Hand-over note after the visit: vision dispensing machine

The customer makes rubbery badges, zipper pulls and key rings. Today workers fill the coloured cavities of flat moulds by hand, with liquid PVC or silicone. They want a floor-standing glue dispensing machine that finds the mould by camera and fills it in six colours. An operator loads and unloads by hand from the front, all day. We expect to sell 60 a year, at a middle price.

What it has to do:
- Every colour reaches the whole of a 400 x 300 mm field.
- Moulds are 5 to 40 mm thick and weigh up to 20 kg. They lie 700 to 900 mm above the floor.
- Beads land within 0.3 mm of where the camera sees the cavity. Doses repeat within 0.002 ml.
- Moves between cavities at 1 m/s.
- Nothing drips if air or power fails.
- Some jobs use light-curing silicone, which must be set on the machine over the whole field.

What it must fit:
- The customer's Luer-lock barrels of 50 and 100 ml, with 0.5 kg of paste in all.
- 220 V, 50 Hz, 3 kW from a 16 A socket, and shop air at 0.4 to 0.6 MPa.
- A bay 1.7 m wide and 2.0 m deep, under a duct at 2.15 m. The floor takes 1000 kg. It must roll into place, then stand firm.
- An aisle runs behind the bay. Nobody there may reach moving parts. Stopping follows IEC 60204-1.

The room is an ordinary workshop. Sticky paste gets everywhere and is wiped off with solvent.

We have the usual machine builder's shop: welding, turning, milling, sheet metal, printing and assembly. Outside suppliers do casting, moulding, coating, extrusion, stone, circuit boards and standard drive parts.

---

**1. What the field and six colours demand**

Six valves side by side at 48 mm pitch put the outer nozzles 240 mm apart. For each to cover 400 mm, the head must travel 640 mm sideways. I allow 765 mm in use. Front to back needs 300 mm, plus the way to a purge tray behind the mould, so 375 mm in use.

One valve with exchangeable barrels would need only 400 mm of travel, but it has to be washed at every colour change. Six valves win.

**2. Move the head, not the mould**

A moving table would be simpler. But stopping from 1 m/s in 16 mm is v²/2s = 31 m/s², about 3 g, and liquid would slop out of flat cavities. The mould stays still.

A portal over the table would need guides at both sides, beside the operator's hands, and a moving beam about 1350 mm long. I put the X axis across the rear and slide a ram forward from it. A short Z slide hangs on the ram's nose. Parked 30 mm to the right of X's zero, the head leaves the camera a free view; at zero the lamp would hide a corner of the field.

The price is depth: the parked ram ends about 500 mm behind the columns. The 2.0 m bay allows it. A steel guard with three 5 mm polycarbonate panes encloses that space from the aisle.

**3. A ram stiff enough to hang out**

With the ram out, the nozzles are 572 mm ahead of the front Y blocks. The ram is a 150 x 83 mm 6063 profile, open below so that screw and motor lie inside it; I is about 3.0 x 10⁶ mm⁴. For roughly 150 N at the nozzles, FL³/3EI = 150 x 572³ / (3 x 70,000 x 3.0 x 10⁶) = 0.04 mm. The sag repeats at each position, so calibration can take it out.

Milling the profile from solid would turn about three quarters of the bar into chips, so it is extruded. The rail seats, drive seat and front end are then milled in one set-up.

The X rails, size 25, stand 140 mm apart. The nose load tips the ram with 150 x 542 / 140 = 580 N of lift at the rear rail, and 150 x 572 / 100 = 860 N at the rear Y blocks; blocks of both sizes are rated above 10 kN each.

**4. A bed that stays flat**

The rails need a flat seat 1180 mm long. A welded steel table would have to be stress-relieved and planed. A bought, lapped marble bed of 1356 x 770 x 120 mm arrives flat with its inserts bonded in. Its 338 kg also steadies the machine when the axes brake. It stands on four turned pads on a welded tube base. Four casters rated at 350 kg each move the machine; four screw feet then take the load.

**5. Drives: thrust against need**

| | X | Y | Z |
|---|---|---|---|
| Moving mass (estimate) | 41 kg | 30 kg | 7.6 kg |
| Screw, diameter x lead | 25 x 25 | 16 x 20 | 12 x 5 |
| Speed | 1000 mm/s, 2400 rpm | 1000 mm/s, 3000 rpm | 250 mm/s, 3000 rpm |
| Peak thrust, 0.9 x 2πT/lead | 1630 N | 1070 N | 2150 N |
| Need | 41 x 25 = 1025 N, stops in 20 mm | 30 x 31 = 930 N, stops in 16 mm | 75 N weight |

The rest of the thrust on X and Y slows the screw and rotor. The limit sensors answer about 34 and 20 mm before the buffers. That leaves X 14 mm and Y only 4 mm, or 4 ms, for sensor and drive to react, so Y's stop from full speed has to be tested. The X screw should whip near 3000 rpm (estimate). A lead of 20 would run it exactly there, so the lead is 25. Only Z can fall, so only its motor has a brake.

Each screw has an angular-contact pair at the motor. On X and Y the far bearing floats, so the screw can lengthen.

**6. Valves that shut by themselves**

Pressing paste straight from a barrel leaves a tail and drips when pressure lingers. I use a needle valve, shut by a spring and lifted by air.
- Piston area: π/4 x (22² - 3²) = 373 mm², so 149 N at 0.4 MPa.
- Spring: 6.4 N/mm x 11 mm = 71 N shut, 80 N at the full 1.5 mm lift.
- Seal drag: about 40 N (estimate). Opening needs 120 N and closing has 71 N.

The carbide seat sits in the nozzle itself. Only about 1.5 mm³ of paste, 0.0015 ml, lies beyond it. Each valve returns to the head on two dowels after cleaning. Each barrel has its own pressure regulator on the ram.

**7. Seeing the mould**

The lens is 977 mm above the work plate, in a lit canopy on two columns. A 20 mm lens on a 1 inch sensor sees about 640 x 430 mm. Twenty million pixels over that is 0.12 mm each. LED boards behind an opal sheet light the mould evenly. The light tray and the canopy's lid form a box that holds the camera still.

**8. Paste, cables and stopping**

A steel cover lies over the X screw, and the saddle reaches round it on two ears. A trough under the Y screw catches grease. The table has a rubber mat and a loose stainless purge tray.

Eight lines pass both energy chains. Side by side they take 58 of the 66 mm inside.

The stop button first brakes the drives and cuts air and valve power. After 0.2 s it removes torque and drops the contactor: category 1. X needs only 1/25 = 0.04 s to stand.

**9. Making 60 a year**

- Base frame and column posts: sawn S235 tube and flat bar, drilled in jigs, welded, powder coated.
- Panels, column skins, console, canopy and guard: laser-cut and folded sheet. No press tool pays at 60 sets. Threads in thin walls are rivet or press nuts.
- Housings, saddle and head plate: milled 6061. Bearing seat and motor pilot are bored in line.
- Valve bodies: milled 6061. Pistons, caps and nozzles: turned 303 stainless. Fluid blocks: milled 303.
- Clear panes and acetal plate base: routed.
- Bought: bed, screws, rails, motors, bearings, camera, electrics, barrels.

**10. Assembly and service**

1. Weld and coat the base; fit feet and casters.
2. Lower in the wired electrical plate and the computer.
3. Set the bed on its pads. Lay the rear X rail against its pins; fit the saddle's two risers and the X drive.
4. Add columns, X covers and doors.
5. Build the ram aside with the saddle plate, and set that on the dowels in the rear riser.
6. Fit Z unit, hood, head plate, valves and curing lamp.
7. Add console, work plate, monitor wall and canopy.
8. Lay cables and air lines through the chains; close the rear with back panel and guard.

In service, each half of the X cover lifts off with the saddle parked over the other. A hatch in the canopy's lid gives a hand the way to the lens.

**11. Check against the brief**

| Target | Verdict |
|---|---|
| Six colours over 400 x 300 mm | Met; least margin 4 mm, at the front |
| Moulds 5 to 40 mm thick | Met; nozzles stand 73 mm above the plate and come down to 3 mm |
| 20 kg mould | Met for the plate, which lies flat on its base and the stone. Not for lifting all day: 435 mm in from the console's face, NIOSH allows 23 x 25 / 43.5 = 13 kg at best, so heavier moulds need a lifting aid |
| Height 700 to 900 mm | Met, 795 mm |
| Bead within 0.3 mm | To be tested |
| Dose within 0.002 ml | To be tested |
| 1 m/s | The motors reach it, Y with no speed in reserve; X runs at 80% of its screw's estimated whip speed, so to be tested |
| No drip on failure | Spring exceeds estimated drag; to be tested |
| Light-curing over the whole field | Reach met: at the left the lamp's centre comes to 205 - 410 = -205 mm, 5 mm past the edge; 28 mm farther from the valves it would stop 23 mm short. Whether its 10 W set the customer's silicone, and whether its stray light sets silicone in the nozzles, has to be tested |
| Luer barrels, 0.5 kg of paste | Volume met: 3 x 50 + 3 x 100 = 450 ml, 0.54 kg at 1.2 g/ml. The clips suit barrels 26 mm across; the customer's have to be measured |
| 220 V, 3 kW | Met; motors and supplies are rated 1710 W together |
| Air 0.4 to 0.6 MPa | 149 N against an estimated 120 N at the low end; to be tested |
| Bay and duct | Met: 1500 x 1740 x 1919 mm; the light curtain must fit in the 260 mm of depth left over |
| 1000 kg | Met, 850 kg |
| Rolls, then stands firm | Met: 850 / 3 = 283 kg on casters of 350 kg; on the feet, a friction of 0.2 holds 1670 N against 1380 N with X and Y braking |
| Wiped with solvent | Not shown: ketones craze polycarbonate and swell the NBR mat. The buyer has to name the solvent before panes and mat are settled |
| Aisle guarded | Met: sheet and panes close the rear from 81 mm up to the roof; the vents' slots are 6 and 7 mm wide |
| IEC 60204-1 stop | Category 1 by design; to be tested |
| 60 a year at a middle price | Not costed; parts and hours have to be priced before release |

Not acceptable yet: the front, and the table's sides ahead of the columns, are open for loading, and there only the stop button keeps the head from a hand. Before release the front needs a light curtain, far enough out to stop the axes before a hand reaches them even if the keyboard and buttons have to move, and the sides need fixed panes that run as far forward as the curtain. The curtain's distance has to be worked out from the measured stopping time, and from it the places of keyboard, buttons and panes. The model still lacks the light curtain and these panes.

A trade-off I accept: the rear edge of the canopy's lid sags about 1 mm (estimate). Still open: the 24 V control supply carries 9 of its 10 A before the light curtain is added. The sum has to be redone with it, and a larger supply fitted if it passes 10 A.

design.py (build123d, millimetres) builds the pieces and their assembly, and ends with product, the parts list, where each made piece names the folder of its shop programs. Part 1 of 6:

FILE: design.py
"""Six-colour vision dispenser: a welded base with a marble bed, an X axis across the rear, a ram (Y) and a Z slide with six needle valves."""
import math
from functools import cache
from types import SimpleNamespace as Sizes

from build123d import *


UP, DOWN, RIGHT, LEFT, BACK, FRONT = (0, 0, 1), (0, 0, -1), (1, 0, 0), (-1, 0, 0), (0, 1, 0), (0, -1, 0)
SIDES = (-1, 1)
CUT = Mode.SUBTRACT

# Metric screws: pitch, tap drill, clearance hole, counterbore, cap head, key
PITCH = {3: 0.5, 4: 0.7, 5: 0.8, 6: 1, 8: 1.25, 12: 1.75, 16: 2}
CORE = {3: 2.5, 4: 3.3, 5: 4.2, 6: 5, 8: 6.8, 12: 10.2, 16: 14}
CLEAR = {3: 3.4, 4: 4.5, 5: 5.5, 6: 6.6, 8: 9, 12: 13.5}
SUNK = {3: 6.5, 4: 8, 5: 10, 6: 11}
CAP_HEAD = {3: 5.5, 4: 7, 5: 8.5, 6: 10, 8: 13, 12: 18}
KEY = {3: 2.5, 4: 3, 5: 4, 6: 5, 8: 6, 12: 10}
PRESS_NUT, RIVET_NUT = {3: 4.5, 4: 5.5}, {3: 5.1, 4: 6.1, 5: 7.1, 8: 11.1}  # their holes, in sheet and in tube
COLLAR, RIVET_NUT_L, EARTH_STUD, CANOPY_STUD = 1.8, {3: 7, 4: 8, 5: 9.5, 8: 14}, 4, 8
LEAD_IN, REAM_STOCK, EDGE_BREAK = 0.5, 0.2, 0.3

# The machine; y runs back from the console's face
WIDTH, DEPTH, HEIGHT = 1500, 1740, 1915
HALF = WIDTH / 2
TABLE = 765
REAR = 1130  # back of the cabinet and the columns
THIN, SHEET, THICK = 1.5, 2, 4  # sheet gauges
# Cut sheet metal is deburred: its edges are brushed round by EDGE_BREAK before it is folded, welded and coated. They are drawn sharp

# Base
UNDERSIDE, FRAME_TOP = 65, 615
LEG, LEG_WALL, LEG_FRONT = 90, 4, 65
LEG_X = HALF - LEG / 2
INSIDE = HALF - LEG
SOLE_T, SOLE_L = 16, REAR - LEG_FRONT
SOLE_TOP = UNDERSIDE + SOLE_T
BASE_MID = (LEG_FRONT + REAR) / 2
SIDE_L = SOLE_L - 2 * LEG
SIDE_H = FRAME_TOP - LEG - SOLE_TOP
RAIL, RAIL_WALL = 80, 3
CABINET_FRONT = 245
RAIL_Y = Sizes(front=CABINET_FRONT + RAIL / 2, mid=630, bed=970, rear=REAR - RAIL / 2)
LOW_RAIL_Z, TOP_RAIL_Z = UNDERSIDE + RAIL / 2, FRAME_TOP - RAIL / 2
OPENING_Z, OPENING_H = UNDERSIDE + RAIL, FRAME_TOP - UNDERSIDE - 2 * RAIL
STILE_W, DOOR_POST = 12, 25
CABINET_FLOOR_Y, CABINET_FLOOR = 305, OPENING_Z + SHEET
RIM_W, RIM_H, RIM_WALL = 70, TABLE - FRAME_TOP, 5
FOOT_Y, CASTER_Y, CASTER_IN = SOLE_L / 2 - LEG / 2, BASE_MID - 220, 22
TROUGH_Y, TROUGH_W = 1014, 90
TROUGH_HOLES, CABLE_WAY = (-610, -170, 610), (76, 66, 8)  # a way's length, width and corner
BACK_SCREWS_Z = (130, 350, 570)

# Doors
DOOR_GAP, DOOR_EDGE, DOOR_T, DOOR_H = 1.5, 644, 24, OPENING_H - 4
DOOR_Z, PIVOT_IN, PIVOT_HOLE = OPENING_Z + 2, 12, 6.2
DOOR_HEEL = 20  # from the pivot to the door's edge, whose corner swings clear of the stile
PIVOT_X, PIVOT_Y = DOOR_EDGE - DOOR_HEEL, CABINET_FRONT + PIVOT_IN
VENT_L, VENT_W, VENT_X, VENT_PITCH, VENTS, VENT_Z, VENT_RISE = 29, 6, 43, 43.7, 14, 33, 48
LOCK_X, LOCK_Z, LOCK_SCREWS = 57, 405, (-35, -120)
CAM_Y, CAM_T = DOOR_T + DOOR_POST + 1, 4
CATCH_Z = 470
DOOR_LAP, DOOR_MEET = 32, DOOR_T - SHEET  # the left door's lip, and the right door's flange in front of it

# Console; z from the top of the frame
POD_W, POD_D, POD_H = 222, 240, RIM_H - THIN
POD_X = HALF - POD_W / 2
POD_SCREWS = [(x * 102, y, 0) for x in SIDES for y in (-109, 0, 109)]
LEFT_BUTTONS = [(41, 48), (-35, -7), (41, -7), (-35, -62), (41, -62)]
RIGHT_BUTTONS, GREEN_BUTTONS, BLACK_BUTTONS = [(-60, y) for y in (48, -7, -62)], [(-5, y) for y in (48, -7)], [(50, y) for y in (48, -7, -62)]
DECK, LEDGE_T = 104, 12
DECK_HALF = HALF - POD_W
RECESS_X, RECESS_W, RECESS_H, RECESS_D = 644, 109, 103, 55
CONTROL_Z, CONTROL_HOLE, CONTROL_KEY = 50, 22.3, (3.2, 12.95)  # IEC 60947-5-1, 22 mm with its keyway
RECESS_SCREWS = [(x * 44, 0, z) for x in SIDES for z in (13, 91)]
CONSOLE_BOLTS = (175, 208)
DRAWER_W, DRAWER_Z, DRAWER_H, DRAWER_OUT, DRAWER_TRAVEL = 868, 14, 45, 10, 150
TRAY_HALF, TRAY_BACK = 415, 215
SLIDE_T, SLIDE_L, SLIDE_Y, SLIDE_Z, RUNNER_HOLES, TRACK_HOLES = 12.7, 200, 10, 36, (35, 170), (15, 185)
NOTCH = (79, 63)

# Bed and table
BED_HALF, BED_REAR, BED_T, MAT_T = HALF - RIM_W - 2, 1010, 120, 5
BED_TOP = TABLE - MAT_T
PAD_D, PAD_H, PAD_X = 70, BED_TOP - BED_T - FRAME_TOP, 450
PLATE_W, PLATE_D, PLATE_Y, PLATE_T, PLATE_BASE = 430, 350, 435, 10, 25
GROOVES, GROOVE_PITCH, GROOVE_W, GROOVE_DEEP = 15, 21.5, 8, 4
GROOVE_L, GROOVES_Y = PLATE_W - 14, [(i - (GROOVES - 1) / 2) * GROOVE_PITCH for i in range(GROOVES)]
PLATE_SCREWS = [(x * (PLATE_W / 2 - 10), y * (PLATE_D / 2 - 10), 0) for x in SIDES for y in SIDES]
PLATE_BASE_HOLE = 9  # leaves the acetal room to grow when it is warm
INLAY_W, INLAY_D, INLAY_AT = 90, 210, (396, 373)
PURGE_W, PURGE_D, PURGE_H, PURGE_Y = 360, 70, 18, 655

# Columns; y and z from the foot of the front edge
COLUMN_Y, COLUMN_H, COLUMN_GAP = 600, 990, 25
COLUMN_D = REAR - COLUMN_Y
COLUMN_EDGE = [(0, 0), (78, 832), (-485, COLUMN_H - 6)]
COLUMN_IN = HALF - COLUMN_GAP - 2 * THIN
SPINE_D = 40
POST_W, POST_D, POST_WALL, POST_Y = 25, 60, 3, 745
POST_X, SLOT_HALF = COLUMN_IN - POST_W / 2, COLUMN_IN - POST_W
SHOE_L, SHOE_T, SHOE_HOLES = 108, 6, (72, 96)
SHOE_BOLTS = [POST_Y + y for y in SHOE_HOLES] + [REAR - y for y in SHOE_HOLES]
SIDE_WINDOW, SIDE_COVER = (212, 350, 45, 400), (208, 372, 7, 197)
SIDE_COVER_SCREWS = [(270, 25), (361, 25), (361, 180)]
COLUMN_WAY_Y, COLUMN_WAYS_Z, COLUMN_MID = 1018, (50, 860), (HALF + COLUMN_IN) / 2  # cable ways
MIRROR_H, MIRROR_SCREWS = 95, (20, 77)
REAR_WALL_Z, REAR_WALL_SCREWS = 1170, (1220, 1460, 1700)

# Rear guard, which encloses all that the ram and its chain sweep behind the columns; y from their back, z from its middle
GUARD_HALF, GUARD_H, GUARD_T, GUARD_FLANGE, GUARD_WEB, GUARD_ARM = 742, 528, 3, 42, 160, 40
GUARD_Z = REAR_WALL_Z - 2 - GUARD_H / 2
PANE_T, PANE_H, PANE_Y, PANE_HOLE, PANE_SCREW_Z = 5, GUARD_H - 10, 120, 7, (GUARD_H - GUARD_ARM) / 2
GUARD_D = DEPTH - DRAWER_OUT - THIN - 3 - PANE_T - REAR  # the overall depth runs from the drawer's front to the screws of the rear pane
GUARD_SCREWS = [(s * POST_X, 0, z) for s in SIDES for z in (-105, 10, 125, 240)]
SIDE_PANE_SCREWS = [(0, y, s * PANE_SCREW_Z) for y in (140, 355, 570) for s in SIDES]
REAR_PANE_SCREWS = [(x, GUARD_D, s * PANE_SCREW_Z) for s in SIDES for x in range(-700, 701, 280)]

# Monitor wall; z up its face
WALL_Y, WALL_Z, WALL_TILT, WALL_H = 770, 1237, 6, 518
WALL_SCREWS = [(792, z) for z in (1290, 1490, 1690)]
SCREEN_W, SCREEN_H, SCREEN_T, SCREEN_Z, BEZEL = 660, 372, 45, 260, 6
VESA = [(x * 50, SCREEN_T, z * 50) for x in SIDES for z in SIDES]  # VESA 100
BLANK_W, BLANK_H, BLANK_X, BLANK_Z = 147, 255, 512, 260
BLANK_SCREWS = [(x * 66, 0, z * 109) for x in SIDES for z in SIDES]

# Canopy; z from its underside
CANOPY_Y, CANOPY_Z, CANOPY_R = 60, TABLE + COLUMN_H, 50
CANOPY_H = HEIGHT - CANOPY_Z
BAND_H, BAND_JOINT = CANOPY_H - THICK - THIN, 200
LIP, WINDOW_REAR = 25, 712
LID_FLANGE, LID_FLANGE_HALF, LID_RELIEF = 25, HALF - 10, (2, 5)  # a relief's width and depth
CANOPY_STUDS = [(s * POST_X, y, THICK) for s in SIDES for y in SHOE_BOLTS]
DIFFUSER_T, DIFFUSER_LAP, STRIP_W, STRIP_T = 5, 5, 15, 5
STRIP_Y, STRIP_SCREWS = (CANOPY_Y + 15, WINDOW_REAR + 12), (-648, -592, -200, 200, 592, 648)
LIGHT_Y, LIGHT_D, LIGHT_Z = 385, 440, 125
BOARD_T = 1.6
LED_BOARD, LED_BOARD_X, LED_PLUG = (300, 380), (-530, -190, 190, 530), (120, 172)
LED_SCREWS = [(x * 140, y, 0) for x in SIDES for y in (-180, 0, 180)]
CANOPY_WAY = (18, 50, 8)  # over the left column
CAMERA, CAMERA_L, CAMERA_DROP = 29, 42, 68
CAMERA_SCREWS = [(x * 10, CAMERA / 2, 12 - CAMERA_DROP) for x in SIDES]
HANGER_SCREWS = [(x * 12, CAMERA / 2 + 24, 0) for x in SIDES]
HATCH_Y, HATCH_WAY, HATCH = 690, (250, 120, 15), (290, 160, 6)  # behind the light tray: a hand reaches the lens, the camera's plug and the boards
HATCH_SCREWS = [(x * 135, HATCH_Y + y * 70, THIN) for x in SIDES for y in SIDES]

# The three screw axes. Each has its own frame: z along the screw toward the motor, from the face of the drive
# housing
HEAD_X = -13
X = Sizes(name="X", range=(-490, 435), park=435, limit=30, d=25, lead=25, h=48, top=50, w=84, floor=12, wall=14, foot=6, journal=20, bearing=(42, 12), locknut=(32, 11), end=17,
          coupling=(40, 48), housing=101, cap=(64, 6, 53, 4), nut=(40, 62, 51, 48, 12, 64, 6), yoke=40, buffer=(20, 40, 6, 32, -28), tail=(20, 42, 12, 30, 28, 36),
          motor=(80, 70, 90, 19, 35, 97, 5), torque=(2.4, 7.2), speed=1000)
Y = Sizes(name="Y", range=(-25, 405), park=405, limit=16, d=16, lead=20, h=32, top=31, w=76, floor=6, wall=12, foot=5, journal=12, bearing=(28, 8), locknut=(21, 8), end=10,
          coupling=(32, 36), housing=79, cap=(46, 4, 37, 3), nut=(28, 48, 38, 40, 10, 45, 5), yoke=30, buffer=(16, 30, 4, 30, -14), tail=(10, 26, 8, 25, 19, 28),
          motor=(60, 50, 70, 14, 30, 99, 4), torque=(1.3, 3.8), speed=1000)
Z = Sizes(name="Z", range=(0, 70), park=0, limit=3, d=12, lead=5, h=32, top=31, w=64, floor=6, wall=12, foot=5, journal=10, bearing=(26, 8), locknut=(18, 7), end=8,
          coupling=(30, 32), housing=75, cap=(44, 4, 35, 3), nut=(24, 40, 32, 30, 10, 35, 4), yoke=20, buffer=(10, 20, 4, 26, -15), tail=(0, 0, 0, 12, 0, 24),
          motor=(60, 50, 70, 14, 30, 112, 4), torque=(0.64, 1.9), speed=250)
# limit: how far before a buffer the flag's edge reaches the middle of the end sensor, which answers about 4 sooner
# bearing: outside, width; cap: diameter, thickness, bolt circle, screw; nut (DIN 69051 B): body, flange, bolt circle, flats, flange length, length, screw;
# buffer: diameter, length, stud, x, y; tail: bearing bore, outside and width, block length, half width, foot; motor: flange, pilot, bolt circle, shaft, shaft length, length, screw
CIRCLIP = {10: (9.6, 1), 20: (19, 1.2)}  # DIN 471: groove and thickness for a shaft
SPIGOT, CAP_GAP, SHOULDER, YOKE_GAP, FLANGE_T = 2, 1, 4, 10, 8  # the gap lets a cap clamp the outer rings, even if both are 0.25 narrow
NUT_FLOAT = 0.5  # a ball nut is loose in its bore, and is tightened where its screw has set it
SENSOR_W, SENSOR_H, SENSOR_GAP, SENSOR_EYE = 12, 7, 1, 15
FLAG_T, FLAG_H, FLAG_L = 1, 30, 35  # the flag's gauge, its top above the sensor's seat, and its foot
for axis in (X, Y, Z):
    axis.seat = SHOULDER + 2 * axis.bearing[1]
    axis.cap_z = axis.seat + SPIGOT
    axis.front = round(axis.cap_z - CAP_GAP)
    axis.nut_z = -axis.buffer[1] - axis.park
    axis.tail_z = -2 * axis.buffer[1] - axis.yoke - (axis.range[1] - axis.range[0])
    axis.coupling_z = axis.seat + axis.locknut[1] + 3
    axis.sensor_x = 8 - axis.w / 2

# Profile rails: width, height, screw, pitch, length, holes, counterbore; their blocks: width, length, height, clear, holes across and along, thread
X_GUIDE = Sizes(w=23, h=22, m=6, pitch=60, length=1180, holes=20, sunk=(11, 9), block=(48, 84, 40, 5.5), grid=(35, 35), thread=8, apart=140, span=110)  # size 25
Y_GUIDE = Sizes(w=20, h=17.5, m=5, pitch=60, length=700, holes=12, sunk=(9.5, 8.5), block=(44, 77.5, 30, 4.6), grid=(32, 36), thread=6, apart=126, span=100)  # size 20
Z_GUIDE = Sizes(w=12, h=8, m=3, pitch=25, length=170, holes=7, sunk=(6, 4.5), block=(27, 34.7, 13, 3), grid=(20, 15), thread=3.5, apart=96, span=44)  # size 12

# X saddle, ram and Z unit
X_Y, X_RAIL_MID = 893, -40
# Datums: the rear X rail lies against pins in the bed, the Y and Z rails against milled shoulders, and the blocks against lips or pins. Dowels (diameter, length) fix
# the saddle on the rear riser, the Z base on the ram, the head plate on the right riser and each valve on the head plate; the front X rail is set by running the saddle
RAIL_PIN, SADDLE_DOWEL, RAM_DOWEL, HEAD_DOWEL, VALVE_DOWEL, DOWEL_IN = (8, 16), (6, 20), (5, 20), (4, 20), (4, 16), 10
# The second dowel of each of these pairs is a diamond pin. It takes up diameter x play / (2 x land) of error in the holes' distance: about 0.06, 0.05 and 0.04 at 6, 5 and 4 across
DIAMOND_LAND, DIAMOND_PLAY, DIAMOND_FLANK = 1, 0.02, 25
DIAMOND_SHANK, DIAMOND_PRESS = DOWEL_IN - LEAD_IN, 0.02  # p6 in H7
RAIL_PIN_IN, RAIL_PINS = 12, [(X_RAIL_MID + x, X_Y + (X_GUIDE.apart + X_GUIDE.w + RAIL_PIN[0]) / 2, 0) for x in range(-540, 541, 360)]
SADDLE_L, SADDLE_D, SADDLE_T, SADDLE_Z, SADDLE_WING = 200, 230, 15, 865, 70
RISER_FOOT, RISER_EAR, RISER_W, RISER_LIP = 18, 18, 70, 5
EAR_Y = SADDLE_D / 2 - RISER_EAR / 2
EAR_BOLTS, YOKE_BOLTS, YOKE_TOP = (-88, 88), (57, 81), 37
SADDLE_DOWELS = [(s * 70, EAR_Y, 0) for s in SIDES]
SADDLE_NOTCH, Y_BLOCKS_MID = (78, -80, 7), 10  # the Z base runs into the notch while the rear buffer gives
BLOCK_DOWELS = [((Y_GUIDE.apart + Y_GUIDE.block[0] + SADDLE_DOWEL[0]) / 2, Y_BLOCKS_MID + s * Y_GUIDE.span / 2, 0) for s in SIDES]
COVER_W, SPLICE_L = 186, 240
SPLICE_SCREWS = [(HEAD_X + s * x, y * (COVER_W / 2 - 13), 0) for s in SIDES for x in (15, SPLICE_L / 2 - 15) for y in SIDES]
RAM_Y, RAM_L, RAM_W, RAM_H, RAM_WALL, RAM_BOSS = 776, 854, 150, 80, 8, 16
RAM_WEB, RAM_SEAT, RAM_MOUTH, RAM_FOOT, RAM_SHOULDER = RAM_WALL + 1, Y.w + 2, 83, 14, 3  # the web is milled to the wall's thickness across the seat of the Y drive
RAM_Z = SADDLE_Z + SADDLE_T + Y_GUIDE.block[2]
RAM_ENDS = [(s * x, 0, z) for s in SIDES for x, z in ((63, 7), (67, 72))]
RAM_DOWELS = [(s * 50, 0, 7) for s in SIDES]
Y_FACE, Y_RAIL_MID, Y_YOKE_W = 1430, 354, RAM_MOUTH - 3
BELLY_W, BELLY_DROP, BELLY_RIM, BELLY_WAY = 61, 15, 14.5, (65, 22, 5.5)  # the belly passes through the Y nut housing
BELLY_PILLARS = [(s * 12, Y.top, z) for z in (Y.front / 2, Y.tail_z - Y.tail[3] / 2) for s in SIDES]
RAM_EARTH = (-45, 310, RAM_H)
Y_NUT_BOLTS = [(s * 20, Y_FACE + Y.nut_z - Y.yoke / 2 - X_Y, 0) for s in SIDES]
Z_BASE_T, Z_FACE = 12, 1010
Z_Y = RAM_Y - Z_BASE_T - Z.h
Z_BASE = (-142, 50, 190)  # its foot, shoulder and top, from the face of the drive housing
Z_RAIL_MID, Z_SLIDE_MID, Z_GROOVE = -55, -25, 1.5
Z_RISER_L, Z_RISER_FOOT, Z_RISER_WEB, Z_RISER_LIP, Z_RISER_BOLTS, Z_RISER_DOWELS = 80, 7, 10, 3, (-20, 20), (-32, 32)
CHAIN_Y, CHAIN_W, X_CHAIN_Z, Y_CHAIN_X, Y_CHAIN_Y, Y_CHAIN_Z = TROUGH_Y + TROUGH_W / 2, 76, (632, 780), -129, 1130, (897, 1008)
CHAIN_END_H, X_CHAIN_X, ARM_T = 30, (-70, HEAD_X + 35), 3
CHAIN_END_SCREWS = [(s * 20, 0, 0) for s in SIDES]
X_ARM_SCREWS = [(x, SADDLE_D / 2, 45) for x in (15, 55)]
WING_Y, TRAY_WAY, TRAY_WAY_Y = 15, (62, 84, 6), CHAIN_Y - X_Y + 6
Y_TRAY_SCREWS = [(Y_CHAIN_X + s * 28, y, 0) for s in SIDES for y in (WING_Y + 12, SADDLE_D / 2 - 12)]
Y_ARM_SCREWS = [(-45, Y_CHAIN_Y - RAM_Y + y, RAM_H) for y in (-14, 14)]

# Head; from the Z screw at the face of the drive housing
HEAD_W, HEAD_H, HEAD_T, HEAD_BACK, NECK_W, NECK_H = 386, 105, 10, -38, 110, 100
HEAD_FRONT = HEAD_BACK - HEAD_T
HEAD_SLOT = (170, -49, 44, 8)  # x, z, length, width
NUT_BLOCK_BOLTS = [(s * 22, HEAD_FRONT, Z.nut_z - Z.yoke / 2) for s in SIDES]
HOOD_HALF, HOOD_Z, HOOD_TOP, HOOD_R, HOOD_FRONT, HOOD_REAR = 125, Z_BASE[1], 193, 12, -33, 94
PILLARS = [(s * 92, z) for s in SIDES for z in (62, 178)]
HOOD_SCREWS = (70, 160)
TUBE_Z, HOSE_Z, FEED_AT = 168, 153, (23, 96)
MANIFOLD_X, MANIFOLD_SCREWS = 62, [(0, -20), (0, -58)]
DRIVER_BOARD, DRIVER_AT, DRIVER_LIFT = (90, 80), (72, 112), 6
DRIVER_PLUGS = {"feed": (0, -30), "left bank": (-22, 12), "right bank": (6, 12), "lamp": (29, 12), "sensors": (-14, 30)}
DRIVER_SCREWS = [(x * 40, y * 35, 0) for x in SIDES for y in SIDES]
SENSOR_WAY = (24, -6)
REGULATOR_Y, REGULATOR_SCREWS = 135, [(s * 52, 0, 0) for s in SIDES]
LAMP_X, LAMP_Y, LAMP_Z, LAMP_W, LAMP_L, LAMP_T = 188, -152, -108, 60, 95, 3
LAMP_FOOT_SCREWS, LAMP_SCREWS = [(157, HEAD_FRONT, z) for z in (-20, -88)], [(0, y, 16) for y in (27, 85)]
LAMP_SLOTS, LAMP_PLUG, LAMP_PLUG_H = (-54, 86), (0, 70, LAMP_W / 2 + 12), 31  # the slots' middle and length
FAN_T, FAN_PITCH = 15, 50
FAN_SCREWS = [(x * FAN_PITCH / 2, 0, z * FAN_PITCH / 2) for x in SIDES for z in SIDES]

# Valves
COLOURS, VALVE_PITCH, VALVE_Z = 6, 48, -110
VALVE_W, VALVE_FRONT, VALVE_BACK, VALVE_H = 36, -16, 28, 110
VALVE_SCREWS = [(s * 14, VALVE_FRONT, 45) for s in SIDES]
VALVE_DOWELS, FLUID_PILOT = [(0, VALVE_BACK, z) for z in (15, 66)], (11, 2)
CYLINDER_D, CYLINDER_Z, CAP_THREAD, PORT_Y = 22, 80, 24, 20
PISTON_Z, PISTON_L, PISTON_BOSS, PISTON_GROOVE, PISTON_PLAY, NEEDLE_LIFT = 85, 10, (7, 8), (18.5, 2.6), 0.08, 1.5
NEEDLE_D, NEEDLE_PLAY, NEEDLE_GRIP, SEAL_D, SEAL_L, SEAL_GRIP, GUIDE_D, BACKUP_T = 3, 0.03, 8, 8, 4, 0.6, 6.6, 1
GLUE_POCKET = (1.5, 2)  # behind the needle's end, for spare glue and air
CAP_D, CAP_H, CAP_IN, CAP_BORE, CAP_ROOF = 27, 14, 7, 15, 7
# The spring shuts the needle with 71 N against 40 N of seal drag; air at 4 bar lifts it with 149 N
SPRING = Sizes(wire=1.6, outer=13, coils=7, free=33, fitted=VALVE_H + CAP_H - CAP_ROOF - PISTON_Z - PISTON_L)
FLUID_W, FLUID_NOSE, FLUID_H, FLUID_L, FEED_D, FEED_Z = 24, 13, 20, 42, 4.2, -9.5
FLUID_SCREWS = [(s * 8.5, 0, 0) for s in SIDES]
NOZZLE_THREAD, NOZZLE_IN, NOZZLE_D, NOZZLE_COLLAR, NOZZLE_OUT, NOZZLE_BORE, NOZZLE_TIP, SEAT_Z, ORIFICE = 8, 9.5, 11, 8, 12, 4.2, 2.4, -9, 0.5
NOZZLE_FLATS, NOZZLE_RIM, NOZZLE_CORD, NOZZLE_GLAND = 9, 3.5, 1, (10.2, 0.8)
SEAT_T, SEAT_BORE, SEAT_LAND, SEAT_PLAY, NEEDLE_TIP = 2, 0.8, 1.2, 0.05, 0.6  # the needle's 90 degree point shuts on a lapped land
BARREL_Y, BARREL_D, BARREL_Z, BARREL_L = -32, 26, 9, Sizes(short=125, long=232)
CLIP_T, CLIP_SCREWS = 5, [(s * 14, -11, VALVE_H) for s in SIDES]
BARRELS = ("short", "long", "short", "short", "long", "long")
FILLS = (68, 195, 92, 68, 82, 175)

# Cabinet
PANEL_HALF, PANEL_Y, PANEL_TOP = 600, RAIL_Y.mid - RAIL / 2, 600
PANEL_BOLTS, PANEL_FEET = (-560, -200, 200, 560), (-400, 0, 250)
MAINS_WAY, MAINS_WAY_X, PANEL_WAY, PANEL_WAYS_X, WAY_Z = (110, 80, 20), -525, (240, 80, 20), (-130, 170, 460), 230
DIN_X, DIN_Z, DIN_L, DIN_SCREWS = -290, 430, 580, (-280, 0, 280)
DRIVES_X, DRIVE_Z, DRIVE_SCREWS, DRIVE_SIZES, SOCKET_PITCH = (90, 170, 250), 410, (-74, 74), ((55, 170), (40, 150), (40, 150)), 45
FILTER_AT, FILTER_SCREWS, EARTH_AT = (-400, 270), (-52, 52), (-580, 320)
COMPUTER_AT, COMPUTER_SCREWS = (470, 455), [(x * 140, y * 80, 0) for x in SIDES for y in SIDES]
COOLER_AT, COOLER_SCREWS = [(s * 420, 400) for s in SIDES], [(x * 52.5, 0, z * 52.5) for x in SIDES for z in SIDES]
GLAND_AT, AIR_AT, DUMP_AT, AIR_WAY, AIR_SCREWS = (-550, WAY_Z), (600, 430), (-90, 430), (530, 330), (-25, 25)
FLOOR_STUD, CONSOLE_STUD, BACK_STUD, DOOR_STUD = (-500, 400), (600, 190), (-490, 300), (570, 14)  # for the earth wires
PLUG_AT = (GLAND_AT[0], 1380, 27)

# Where the sub-assemblies stand
HALF_TURN = Rot(0, 0, 180)
CONSOLE = Pos(0, 0, FRAME_TOP)
BED = Pos(0, 0, BED_TOP)
WALL = Pos(0, WALL_Y, WALL_Z) * Rot(WALL_TILT, 0, 0)
CANOPY = Pos(0, 0, CANOPY_Z)
LIGHT = CANOPY * Pos(0, LIGHT_Y, LIGHT_Z)
EYE = CANOPY * Pos(0, PLATE_Y, LIGHT_Z) * HALF_TURN
PANEL = Pos(0, PANEL_Y - SHEET, 0)
GUARD = Pos(0, REAR, GUARD_Z)
LID = Pos(0, 0, HEIGHT - THIN)
SADDLE = Pos(HEAD_X, X_Y, SADDLE_Z)
RAM = Pos(HEAD_X, RAM_Y, RAM_Z)
HEAD = Pos(HEAD_X, Z_Y, Z_FACE)
COVER = Pos(0, X_Y, BED_TOP + X.h + X.top)
LAMP = HEAD * Pos(LAMP_X + LAMP_W / 2, LAMP_Y, LAMP_Z)
VALVES = [HEAD * Pos((i - (COLOURS - 1) / 2) * VALVE_PITCH, HEAD_FRONT - VALVE_BACK, VALVE_Z) for i in range(COLOURS)]
X.at = Plane((HEAD_X + X.yoke / 2 - X.nut_z, X_Y, BED_TOP + X.h), x_dir=BACK, z_dir=RIGHT).location
Y.at = Plane((HEAD_X, Y_FACE, RAM_Z + RAM_H - RAM_WALL - Y.h), x_dir=RIGHT, z_dir=BACK).location
Z.at = HEAD * HALF_TURN
X.plugs, Y.plugs, Z.plugs = 0, 0, -90  # the side of the motor that has the sockets
# The ends of the energy chains; y runs along the chain, and z away from the face that they are screwed to
X_CHAIN_ENDS = [Plane((X_CHAIN_X[i], CHAIN_Y, X_CHAIN_Z[i] - s * CHAIN_END_H / 2), x_dir=BACK, z_dir=(0, 0, s)).location for i, s in ((0, 1), (1, -1))]
Y_CHAIN_ENDS = [Pos(HEAD_X + Y_CHAIN_X, Y_CHAIN_Y, z - CHAIN_END_H / 2) for z in Y_CHAIN_Z]
# Rails lie along their own x, with z away from their seat
X_GUIDE.rails = [BED * Pos(X_RAIL_MID, X_Y + s * X_GUIDE.apart / 2, 0) for s in SIDES]
Y_GUIDE.rails = [RAM * Plane((s * Y_GUIDE.apart / 2, Y_RAIL_MID, 0), x_dir=BACK, z_dir=DOWN).location for s in SIDES]
Z_GUIDE.rails = [HEAD * Plane((s * Z_GUIDE.apart / 2, Z.h + Z_GROOVE, Z_RAIL_MID), x_dir=UP, z_dir=FRONT).location for s in SIDES]
for guide, middle in ((X_GUIDE, HEAD_X - X_RAIL_MID), (Y_GUIDE, X_Y + Y_BLOCKS_MID - RAM_Y - Y_RAIL_MID), (Z_GUIDE, Z_SLIDE_MID - Z_RAIL_MID)):
    guide.blocks = [rail * Pos(middle + s * guide.span / 2, 0, 0) for rail in guide.rails for s in SIDES]


# ---------------------------------------------------------------- Features


def shifted(points, x=0, y=0, z=0):
    return [(p[0] + x, p[1] + y, p[2] + z) for p in points]


def seen_from(frame, places, points=((0, 0, 0),)):
    """Points that are given in each of the places, in the coordinates of frame."""
    return [tuple((frame.inverse() * place * Pos(*p)).position) for place in places for p in points]


def facing(points, way, places=(Pos(),)):
    """A location at each point of each place, with its z along way."""
    return [place * Plane(p, z_dir=way).location for place in places for p in points]


def circle_of(d, angles, z=0):
    return [(d / 2 * math.cos(math.radians(a)), d / 2 * math.sin(math.radians(a)), z) for a in angles]


def block(x0, x1, y0, y1, z0, z1, mode=Mode.ADD):
    with Locations((min(x0, x1), min(y0, y1), min(z0, z1))):
        Box(abs(x1 - x0), abs(y1 - y0), abs(z1 - z0), align=Align.MIN, mode=mode)


def bosses(points, way, d, height):
    with Locations(*facing(points, way)):
        Cylinder(d / 2, height, align=(Align.CENTER, Align.CENTER, Align.MIN))


def holes(points, way, d, depth):
    """Round holes in the face that looks along way."""
    with Locations(*facing(points, way)):
        Cylinder(d / 2, depth, align=(Align.CENTER, Align.CENTER, Align.MAX), mode=CUT)


def bolt_holes(points, way, m, depth, sunk=0):
    holes(points, way, CLEAR[m], depth)
    if sunk:
        holes(points, way, SUNK[m], sunk)


def tapped(points, way, m, depth):
    """Blind threads, drilled three pitches deeper."""
    holes(points, way, m, depth)
    holes(points, way, CORE[m], depth + 3 * PITCH[m])


def reamed(points, way, d, depth):
    """Blind dowel holes, H7, drilled a little deeper."""
    holes(points, way, d, depth)
    holes(points, way, d - REAM_STOCK, depth + 1.5)


def seat(point, way, d, depth):
    """A bore with a lead-in."""
    holes([point], way, d, depth)
    with Locations(*facing([point], way)):
        Cone(d / 2, d / 2 + LEAD_IN, LEAD_IN, align=(Align.CENTER, Align.CENTER, Align.MAX), mode=CUT)


def outline(corners):
    """A sketch through corners (u, v) or (u, v, radius)."""
    with BuildSketch() as sketch:
        Polygon(*[c[:2] for c in corners], align=None)
        for u, v, radius in [c for c in corners if len(c) > 2]:
            fillet(sketch.vertices().sort_by_distance((u, v, 0))[0], radius)
    return sketch.sketch


def mirrored(corners):
    """The right half of an outline, from the bottom up, and its image on the left."""
    return corners + [(-c[0], *c[1:]) for c in reversed(corners)]


def windows(middles, width, height, radius=0):
    """A sketch of rectangles, or of slots if the radius is half their smaller side."""
    with BuildSketch() as sketch:
        with Locations(*[m[:2] for m in middles]):
            if 2 * radius >= max(width, height):
                Circle(radius)
            elif 2 * radius >= min(width, height):
                SlotOverall(max(width, height), min(width, height), rotation=90 * (height > width))
            elif radius:
                RectangleRounded(width, height, radius)
            else:
                Rectangle(width, height)
    return sketch.sketch


def prism(along, sketch, start, end, mode=Mode.ADD):
    """Extrudes a sketch in (y, z) along "x", in (x, z) along "y", or in (x, y) along "z"."""
    plane, way = {"x": (Plane.YZ.offset(start), RIGHT), "y": (Plane.XZ.offset(-start), BACK), "z": (Plane.XY.offset(start), UP)}[along]
    extrude(plane.location * sketch, end - start, dir=way, mode=mode)


def folded(line, t, radius=None):
    """The section of a folded sheet: line is one face, and the metal lies on its left. The inside radius is one thickness."""
    radius = radius or t
    runs = [(Vector(b) - Vector(a)).normalized() for a, b in zip(line, line[1:])]
    face, back = [], []
    for p, a, b in zip(line, runs[:1] + runs, runs + runs[-1:]):
        q = Vector(p) + Vector(-a.Y - b.Y, a.X + b.X) * (t / (1 + a.dot(b)))
        turn = a.cross(b).Z
        radii = ((), ()) if abs(turn) < 1e-6 else ((radius + t,), (radius,)) if turn > 0 else ((radius,), (radius + t,))
        face.append((*p, *radii[0]))
        back.append((q.X, q.Y, *radii[1]))
    return outline(face + back[::-1])


def channel(u0, u1, v, legs, t):
    """The section of a channel with its back at v; legs is negative if they point down."""
    line = [(u0, v + legs), (u0, v), (u1, v), (u1, v + legs)]
    return folded(line if legs > 0 else line[::-1], t)


def tube(w, h, wall):
    with BuildSketch() as sketch:
        RectangleRounded(w, h, wall)
        Rectangle(w - 2 * wall, h - 2 * wall, mode=CUT)
    return sketch.sketch


def turned(profile, mode=Mode.ADD):
    """Revolves corners (radius, z) about z."""
    revolve(Plane.XZ.location * outline(profile), Axis.Z, mode=mode)


def hexagon(flats, z0, z1, mode=Mode.ADD):
    with BuildSketch() as sketch:
        RegularPolygon(flats / 2, 6, major_radius=False)
    prism("z", sketch.sketch, z0, z1, mode)


def threads(points, way, m, depth, male=False, pitch=None):
    """The threads of a bought part, from each point against way."""
    return [{"male": male, "d": m, "pitch": pitch or PITCH[m], "from": list(p), "to": list(Vector(p) - Vector(way) * depth)} for p in points]


ORIGIN = [(0, 0, 0)]


# ---------------------------------------------------------------- Standard parts


@cache
def make_cap_screw(m, length):
    with BuildPart() as screw:
        turned([(0, -length), (0.39 * m, -length), (m / 2, 0.12 * m - length), (m / 2, 0), (CAP_HEAD[m] / 2, 0), (CAP_HEAD[m] / 2, 0.9 * m), (0.45 * CAP_HEAD[m], m), (0, m)])
        hexagon(KEY[m], 0.45 * m, m, CUT)
    return screw.part


@cache
def make_button_screw(m, length):
    with BuildPart() as screw:
        turned([(0, -length), (0.39 * m, -length), (m / 2, 0.12 * m - length), (m / 2, 0), (0.95 * m, 0), (0.95 * m, 0.08 * m), (0.86 * m, 0.22 * m), (0.39 * m, 0.55 * m), (0, 0.55 * m)])
        hexagon(0.6 * m, 0.2 * m, m, CUT)
    return screw.part


@cache
def make_set_screw(m, length):
    with BuildPart() as screw:
        turned([(0, -length), (0.39 * m, -length), (m / 2, 0.12 * m - length), (m / 2, 0), (0, 0)])
        hexagon(m / 2, -min(0.39 * length, m), 0, CUT)
    return screw.part


@cache
def make_dowel(d, length):
    r, tip = d / 2, 0.1 * d
    with BuildPart() as pin:
        turned([(0, 0), (r - tip, 0), (r, tip), (r, length - tip), (r - tip, length), (0, length)])
    return pin.part


@cache
def make_diamond_dowel(d, length):
    """A round shank that is pressed in, and a head that is relieved along x and bears on two lands."""
    land = DIAMOND_LAND / 2
    reach = math.sqrt(((d - DIAMOND_PLAY) / 2)**2 - land**2)
    waist, tip = land + reach * math.tan(math.radians(DIAMOND_FLANK)), reach + land / math.tan(math.radians(DIAMOND_FLANK))
    with BuildSketch() as head:
        Circle((d - DIAMOND_PLAY) / 2)
        Polygon((waist, 0), (0, tip), (-waist, 0), (0, -tip), align=None, mode=Mode.INTERSECT)
    with BuildPart() as pin:
        bosses(ORIGIN, UP, d + DIAMOND_PRESS, DIAMOND_SHANK)
        prism("z", head.sketch, DIAMOND_SHANK, length)
        add(make_dowel(d + DIAMOND_PRESS, length), mode=Mode.INTERSECT)
    return pin.part


@cache
def make_nut(m, flats, height):
    with BuildPart() as nut:
        hexagon(flats, 0, height)
        holes(ORIGIN, DOWN, m, height)
    return nut.part


@cache
def make_press_nut(m, flats, height):
    """Its knurled collar bites into the sheet; drawn smooth"""
    with BuildPart() as nut:
        hexagon(flats, 0, height)
        bosses(ORIGIN, DOWN, PRESS_NUT[m] + 0.03, COLLAR)
        holes([(0, 0, height)], UP, m, height + COLLAR)
    return nut.part


@cache
def make_rivet_nut(m):
    """Set flush with the tube; drawn without the bulge behind the wall"""
    with BuildPart() as nut:
        bosses(ORIGIN, DOWN, RIVET_NUT[m], RIVET_NUT_L[m])
        holes(ORIGIN, UP, m, RIVET_NUT_L[m])
        holes(ORIGIN, UP, m + 0.2, RIVET_NUT_L[m] - 1.1 * m)
    return nut.part


@cache
def make_clinch_stud(m, length, grip=0):
    """Its head is pressed flush into the far face of the sheet; drawn as a plain shank"""
    with BuildPart() as stud:
        turned([(0, 0), (m / 2, 0), (m / 2, length - 0.12 * m), (0.39 * m, length), (0, length)])
        if grip:
            bosses(ORIGIN, UP, m + 0.03, grip)
    return stud.part


@cache
def make_grommet(width, height, radius, t):
    """Lines a cable way in a wall t thick: flange, sleeve, lip and opening."""
    with BuildPart() as grommet:
        for over, z0, z1, mode in ((2.5, 0, 1.5, Mode.ADD), (0, -t, 0, Mode.ADD), (0.6, -t - 1.5, -t, Mode.ADD), (-1.5, -t - 1.5, 1.5, CUT)):
            prism("z", windows(ORIGIN, width + 2 * over, height + 2 * over, radius + over), z0, z1, mode)
    return grommet.part


@cache
def make_ring(bore, outside, height):
    with BuildPart() as ring:
        bosses(ORIGIN, UP, outside, height)
        holes(ORIGIN, DOWN, bore, height)
    return ring.part


def race(bore, outside):
    """Where the two rings of a bearing meet."""
    return bore + 0.32 * (outside - bore)


def make_inner_ring(bore, outside, width):
    return make_ring(bore, race(bore, outside), width)


def make_outer_ring(bore, outside, width):
    return make_ring(race(bore, outside) + 0.1, outside, width)


@cache
def make_pillar(length):
    with BuildPart() as pillar:
        hexagon(7, 0, length)
        bosses(ORIGIN, DOWN, 4, 5)
        holes([(0, 0, length)], UP, 4, 10)
    return pillar.part


# ---------------------------------------------------------------- Base


@cache
def make_sole_bar():
    with BuildPart() as bar:
        Box(LEG, SOLE_L, SOLE_T, align=(Align.CENTER, Align.CENTER, Align.MIN))
        holes([(0, s * FOOT_Y, 0) for s in SIDES], DOWN, 16, SOLE_T)
        holes([(-CASTER_IN, s * CASTER_Y, 0) for s in SIDES], DOWN, 12, SOLE_T)
    return bar.part


@cache
def make_front_leg():
    with BuildPart() as leg:
        prism("z", tube(LEG, LEG, LEG_WALL), 0, FRAME_TOP - SOLE_TOP)
    return leg.part


@cache
def make_rear_leg():
    with BuildPart() as leg:
        add(make_front_leg())
        holes([(0, LEG / 2, z - SOLE_TOP) for z in BACK_SCREWS_Z], BACK, RIVET_NUT[5], LEG_WALL)
    return leg.part


@cache
def make_middle_leg():
    with BuildPart() as leg:
        prism("z", tube(RAIL, RAIL, RAIL_WALL), 0, SIDE_H)
    return leg.part


@cache
def make_side_rail():
    with BuildPart() as rail:
        prism("y", tube(LEG, LEG, LEG_WALL), -SIDE_L / 2, SIDE_L / 2)
        holes([(0, y - BASE_MID, LEG / 2) for y in CONSOLE_BOLTS], UP, RIVET_NUT[8], LEG_WALL)
    return rail.part


def rim(side):
    with BuildPart() as bar:
        prism("y", tube(RIM_W, RIM_H, RIM_WALL), 0, REAR - POD_D)
        holes([(side * (POST_X - HALF + RIM_W / 2), y - POD_D, RIM_H / 2) for y in SHOE_BOLTS], UP, RIVET_NUT[8], RIM_WALL)
    return bar.part


def make_left_rim():
    return rim(-1)


def make_right_rim():
    return rim(1)


@cache
def make_floor_rail():
    with BuildPart() as rail:
        prism("x", tube(RAIL, RAIL, RAIL_WALL), -INSIDE, INSIDE)
    return rail.part


PIVOTS = [(s * PIVOT_X, PIVOT_Y - RAIL_Y.front, RAIL / 2) for s in SIDES]


def make_door_sill():
    with BuildPart() as rail:
        add(make_floor_rail())
        holes(PIVOTS, UP, RIVET_NUT[5], RAIL_WALL)
    return rail.part


@cache
def make_bed_rail():
    """Carries the bed, which is bolted to its top wall through holes in the bottom one; the doors pivot in the front rail."""
    with BuildPart() as rail:
        add(make_floor_rail())
        bolt_holes([(s * PAD_X, 0, RAIL / 2) for s in SIDES], UP, 12, RAIL_WALL)
        holes([(s * PAD_X, 0, -RAIL / 2) for s in SIDES], DOWN, 22, RAIL_WALL)
        holes(shifted(PIVOTS, z=-RAIL), DOWN, RIVET_NUT[5], RAIL_WALL)
    return rail.part


def make_panel_rail():
    with BuildPart() as rail:
        add(make_floor_rail())
        holes([(x, -RAIL / 2, 0) for x in PANEL_BOLTS], FRONT, RIVET_NUT[5], RAIL_WALL)
    return rail.part


@cache
def make_stile():
    with BuildPart() as stile:
        prism("z", tube(STILE_W, DOOR_POST, THIN), 0, OPENING_H)
    return stile.part


CATCH_SCREWS = [(0, 0, s * 15) for s in SIDES]


def make_door_post():
    with BuildPart() as post:
        prism("z", tube(DOOR_POST, DOOR_POST, SHEET), 0, OPENING_H)
        holes(shifted(CATCH_SCREWS, x=-DOOR_POST / 2, z=CATCH_Z - OPENING_Z), LEFT, RIVET_NUT[3], SHEET)
    return post.part


@cache
def make_side_panel():
    with BuildPart() as panel:
        Box(THIN, SIDE_L, SIDE_H, align=(Align.CENTER, Align.CENTER, Align.MIN))
    return panel.part


@cache
def make_knee_panel():
    with BuildPart() as panel:
        Box(THIN, CABINET_FRONT - LEG_FRONT - LEG, SIDE_H, align=(Align.CENTER, Align.MIN, Align.MIN))
    return panel.part


FLOOR_SCREWS = shifted(COMPUTER_SCREWS, *COMPUTER_AT) + [(x, PANEL_Y - 18, 0) for x in PANEL_FEET]


def make_cabinet_floor():
    with BuildPart() as floor:
        block(1 - INSIDE, INSIDE - 1, CABINET_FLOOR_Y, REAR - 10, 0, SHEET)
        holes(FLOOR_SCREWS, DOWN, PRESS_NUT[4], SHEET)
        holes([(*FLOOR_STUD, 0)], DOWN, EARTH_STUD, SHEET)
    return floor.part


def make_chain_trough():
    with BuildPart() as trough:
        prism("x", channel(-TROUGH_W / 2, TROUGH_W / 2, 0, 24, SHEET), -BED_HALF, BED_HALF)
        prism("z", windows([(x, 0) for x in TROUGH_HOLES], *CABLE_WAY), 0, SHEET, CUT)
        bolt_holes(seen_from(Pos(0, CHAIN_Y, FRAME_TOP), X_CHAIN_ENDS[:1], CHAIN_END_SCREWS), UP, 4, SHEET)
    return trough.part


@cache
def make_levelling_foot():
    with BuildPart() as foot:
        turned([(0, 0), (40, 0), (40, 10), (30, 18), (12, 24), (8, 24), (8, 110), (0, 110)])
        hexagon(22, 24, 36)
    return foot.part


@cache
def make_caster_fork():
    with BuildPart() as fork:
        turned([(0, 22), (6, 22), (6, 0), (26, 0), (29, -4), (29, -9), (0, -9)])
        for s in SIDES:
            prism("x", outline([(18, -6), (-22, -6), (-44, -40, 6), (-28, -56, 6), (18, -16)]), s * 27 - 1.5, s * 27 + 1.5)
        bosses([(-28.5, -30, 27 - UNDERSIDE)], RIGHT, 10, 57)
    return fork.part


@cache
def make_caster_wheel():
    with BuildPart() as wheel:
        turned([(5.05, -25), (27, -25, 5), (27, 25, 5), (5.05, 25)])
    return wheel.part


@cache
def make_axle_nut():
    with BuildPart() as nut:
        hexagon(16, 0, 4)
    return nut.part


def make_back_panel():
    with BuildPart() as panel:
        block(-HALF, HALF, 0, SHEET, SOLE_TOP, FRAME_TOP)
        prism("y", windows([(x + u, z + v) for x, z in COOLER_AT for u in range(-42, 43, 12) for v in (-23, 23)], 7, 42, 3.5), 0, SHEET, CUT)
        bolt_holes([(s * LEG_X, 0, z) for s in SIDES for z in BACK_SCREWS_Z], FRONT, 5, SHEET)
        bolt_holes([p for x, z in COOLER_AT for p in shifted(COOLER_SCREWS, x=x, z=z)], FRONT, 4, SHEET)
        holes([(AIR_AT[0] + x, 0, AIR_AT[1]) for x in AIR_SCREWS], FRONT, PRESS_NUT[4], SHEET)
        bolt_holes([(DUMP_AT[0] + x, 0, DUMP_AT[1]) for x in AIR_SCREWS], FRONT, 4, SHEET)
        holes([(BACK_STUD[0], 0, BACK_STUD[1])], FRONT, EARTH_STUD, SHEET)
        holes([(x, 0, z) for x, z in (GLAND_AT, AIR_WAY)], FRONT, 20.5, SHEET)
    return panel.part


# ---------------------------------------------------------------- Doors; x from the middle of the machine, y from their face


def door(side):
    """The left door's lip lies behind the right door, so the one lock holds both; with the right door open it is the left one's pull."""
    left, right = sorted((side * DOOR_GAP, side * DOOR_EDGE))
    if side < 0:
        section = [(left, DOOR_T), (left, 0), (right, 0), (right, DOOR_T - THIN), (DOOR_LAP, DOOR_T - THIN)]
    else:
        section = [(left, DOOR_MEET), (left, 0), (right, 0), (right, DOOR_T)]
    slots = [(side * (VENT_X + i * VENT_PITCH), VENT_Z + row * VENT_RISE) for i in range(VENTS) for row in (0, 1)]
    slots += [(side * (VENT_X + (i + 0.5) * VENT_PITCH), VENT_Z + VENT_RISE / 2) for i in range(VENTS - 1)]
    with BuildPart() as leaf:
        prism("z", folded(section, THIN), 2 * THIN, DOOR_H - 2 * THIN)
        prism("x", folded([(DOOR_T, DOOR_H), (0, DOOR_H), (0, 0), (DOOR_T, 0)], THIN), left + 2 * THIN, right - 2 * THIN)
        prism("y", windows(slots, VENT_W, VENT_L, VENT_W / 2), 0, THIN, CUT)
        holes([(side * PIVOT_X, PIVOT_IN, 0)], DOWN, PIVOT_HOLE, DOOR_H)
        holes([(side * DOOR_STUD[0], DOOR_STUD[1], DOOR_H)], UP, EARTH_STUD, THIN)
    return leaf.part


def make_left_door():
    return door(-1)


def make_right_door():
    with BuildPart() as leaf:
        add(door(1))
        holes([(LOCK_X, 0, LOCK_Z - DOOR_Z)], FRONT, 22, THIN)
        bolt_holes([(LOCK_X, 0, LOCK_Z - DOOR_Z + z) for z in LOCK_SCREWS], FRONT, 4, THIN)
    return leaf.part


@cache
def make_door_pivot():
    with BuildPart() as pivot:
        turned([(0, -10), (2.5, -10), (2.5, 0), (3, 0), (3, 4), (5, 4), (5, 8), (0, 8)])
        hexagon(3, 5, 8, CUT)
    return pivot.part


def make_lock_case():
    with BuildPart() as case:
        prism("y", windows([(0, -53)], 38, 158, 4), -7, 0)
        bosses(ORIGIN, BACK, 21.5, 30)
        holes([(0, -7, 0)], FRONT, 12.1, 37)
        holes([(0, 0, z) for z in LOCK_SCREWS], BACK, 4, 6)
    return case.part


CAM_END = CAM_Y + CAM_T - 0.2

def make_lock_handle():
    with BuildPart() as handle:
        prism("y", windows([(0, -35)], 26, 106, 4), -14, -7.1)
        bosses([(0, -7.1, 0)], BACK, 12, CAM_Y + 7.1)
        block(-4, 4, CAM_Y, CAM_END, -4, 4)
        holes([(0, CAM_END, 0)], BACK, 5, 12)
    return handle.part


def make_lock_barrel():
    with BuildPart() as barrel:
        prism("y", windows(ORIGIN, 22, 36, 3), -4, 0)
        bosses([(0, -4, 0)], FRONT, 16, 2)
        block(-1, 1, -6, -3, -5, 5, CUT)
    return barrel.part


def make_lock_cam():
    with BuildPart() as cam:
        prism("y", windows([(-25, 0)], 74, 22, 11), 0, CAM_T)
        prism("y", windows(ORIGIN, 8.2, 8.2), 0, CAM_T, CUT)
    return cam.part


def make_door_catch():
    with BuildPart() as catch:
        block(-5, 0, -DOOR_POST / 2, 8, -21, 21)
        block(-16, 0, THIN - DOOR_T - DOOR_POST / 2, -DOOR_POST / 2, -21, 21)
        block(-3, 0, THIN - DOOR_T - DOOR_POST / 2, -DOOR_POST / 2 - 2, -21, 21, CUT)
        bolt_holes(CATCH_SCREWS, RIGHT, 3, 5)
    return catch.part


# ---------------------------------------------------------------- Console


def make_console_floor():
    with BuildPart() as floor:
        prism("z", outline(mirrored([(NOTCH[1], 40, 5), (NOTCH[0], SHEET), (HALF, SHEET), (HALF, POD_D)])), 0, SHEET)
        bolt_holes([(s * LEG_X, y, 0) for s in SIDES for y in CONSOLE_BOLTS], DOWN, 8, SHEET)
        holes([(*CONSOLE_STUD, 0)], DOWN, EARTH_STUD, SHEET)
    return floor.part


def make_fascia():
    with BuildPart() as fascia:
        prism("y", outline(mirrored([(HALF, 0), (HALF, POD_H), (DECK_HALF, POD_H), (DECK_HALF, DECK)])), 0, SHEET)
        prism("y", windows([(s * RECESS_X, RECESS_H / 2) for s in SIDES], RECESS_W, RECESS_H), 0, SHEET, CUT)
        gap, sill = DRAWER_W / 2 + 2, DRAWER_Z - 2
        prism("y", outline(mirrored([(NOTCH[0], 0), (NOTCH[1], sill), (gap, sill), (gap, DRAWER_Z + DRAWER_H + 15)])), 0, SHEET, CUT)
    return fascia.part


@cache
def make_pod():
    with BuildPart() as pod:
        prism("y", channel(-POD_W / 2, POD_W / 2, 0, SHEET - POD_H, SHEET), SHEET - POD_D / 2, POD_D / 2)
        prism("z", windows(ORIGIN, 176, 200, 8), -SHEET, 0, CUT)
        holes(POD_SCREWS, UP, PRESS_NUT[4], SHEET)
    return pod.part


def make_deck():
    with BuildPart() as deck:
        prism("x", folded([(POD_D, -40), (POD_D, 0), (SHEET, 0)], SHEET), -DECK_HALF, DECK_HALF)
    return deck.part


@cache
def make_recess():
    half = RECESS_W / 2 + SHEET
    with BuildPart() as box:
        prism("z", channel(-half, half, SHEET, -RECESS_D, SHEET), SHEET, RECESS_H - SHEET)
        prism("x", folded([(SHEET, SHEET), (SHEET, RECESS_H + SHEET), (SHEET - RECESS_D, RECESS_H + SHEET)], SHEET), 2 * SHEET - half, half - 2 * SHEET)
        prism("y", windows([(0, CONTROL_Z)], 70, 66, 5), 0, SHEET, CUT)
        holes(RECESS_SCREWS, FRONT, PRESS_NUT[3], SHEET)
    return box.part


@cache
def make_recess_plate():
    with BuildPart() as plate:
        prism("y", windows([(0, 52)], 100, 92, 2), -THIN, 0)
        holes([(0, 0, CONTROL_Z)], BACK, CONTROL_HOLE, THIN)
        block(-CONTROL_KEY[0] / 2, CONTROL_KEY[0] / 2, -THIN, 0, CONTROL_Z, CONTROL_Z + CONTROL_KEY[1], CUT)
        bolt_holes(RECESS_SCREWS, BACK, 3, THIN)
    return plate.part


def pod_plate(buttons):
    with BuildPart() as plate:
        prism("z", windows(ORIGIN, POD_W, POD_D, 2), 0, THIN)
        bolt_holes(POD_SCREWS, DOWN, 4, THIN)
        holes([(x, y, 0) for x, y in buttons], DOWN, 19.2, THIN)
    return plate.part


def make_left_pod_plate():
    return pod_plate(LEFT_BUTTONS)


def make_right_pod_plate():
    return pod_plate(RIGHT_BUTTONS + GREEN_BUTTONS + BLACK_BUTTONS)


@cache
def make_button():
    with BuildPart() as button:
        turned([(0, -30), (8.5, -30), (8.5, -16), (9.5, -16), (9.5, 0), (11, 0), (10, 1.8), (8, 1.8), (8, 0.8), (7, 0.8), (7, 2.2), (0, 2.2)])
    return button.part


def control_key(depth):
    block(-1.5, 1.5, 0, CONTROL_KEY[1] - 0.2, -depth, 0)


def make_stop_disc():
    with BuildPart() as disc:
        add(make_ring(CONTROL_HOLE, 60, 1))
        block(-CONTROL_KEY[0] / 2, CONTROL_KEY[0] / 2, 0, CONTROL_KEY[1], 0, 1, CUT)
    return disc.part


def make_stop_button():
    with BuildPart() as button:
        turned([(0, -40), (10, -40), (10, -14), (11, -14), (11, 0), (15, 0), (15, 8), (11, 8), (11, 15), (20, 15), (20, 23, 3), (12, 28), (0, 29)])
        control_key(THIN + 0.8)
    return button.part


def make_isolator():
    with BuildPart() as switch:
        prism("z", windows(ORIGIN, 60, 60, 5), 0, 6)
        turned([(0, -40), (10, -40), (10, -14), (11, -14), (11, 0), (26, 0), (26, 10), (0, 10)])
        control_key(THIN - 0.2)
        holes([(0, 0, 10)], UP, 8.1, 12)
    return switch.part


def make_isolator_knob():
    with BuildPart() as knob:
        turned([(0, -2), (4, -2), (4, 10), (24, 10), (23, 18), (0, 18)])
        prism("z", windows(ORIGIN, 46, 11, 4), 18, 32)
    return knob.part


@cache
def make_contact_block():
    with BuildPart() as contacts:
        prism("z", windows(ORIGIN, 44, 44, 3), 0, 52)
        holes(ORIGIN, DOWN, 22, 40)
    return contacts.part


def make_ledge():
    with BuildPart() as ledge:
        block(1 - DECK_HALF, DECK_HALF - 1, 0, POD_D - 0.5, 0, LEDGE_T)
        chamfer(ledge.edges().group_by(Axis.Z)[-1], 1)
    return ledge.part
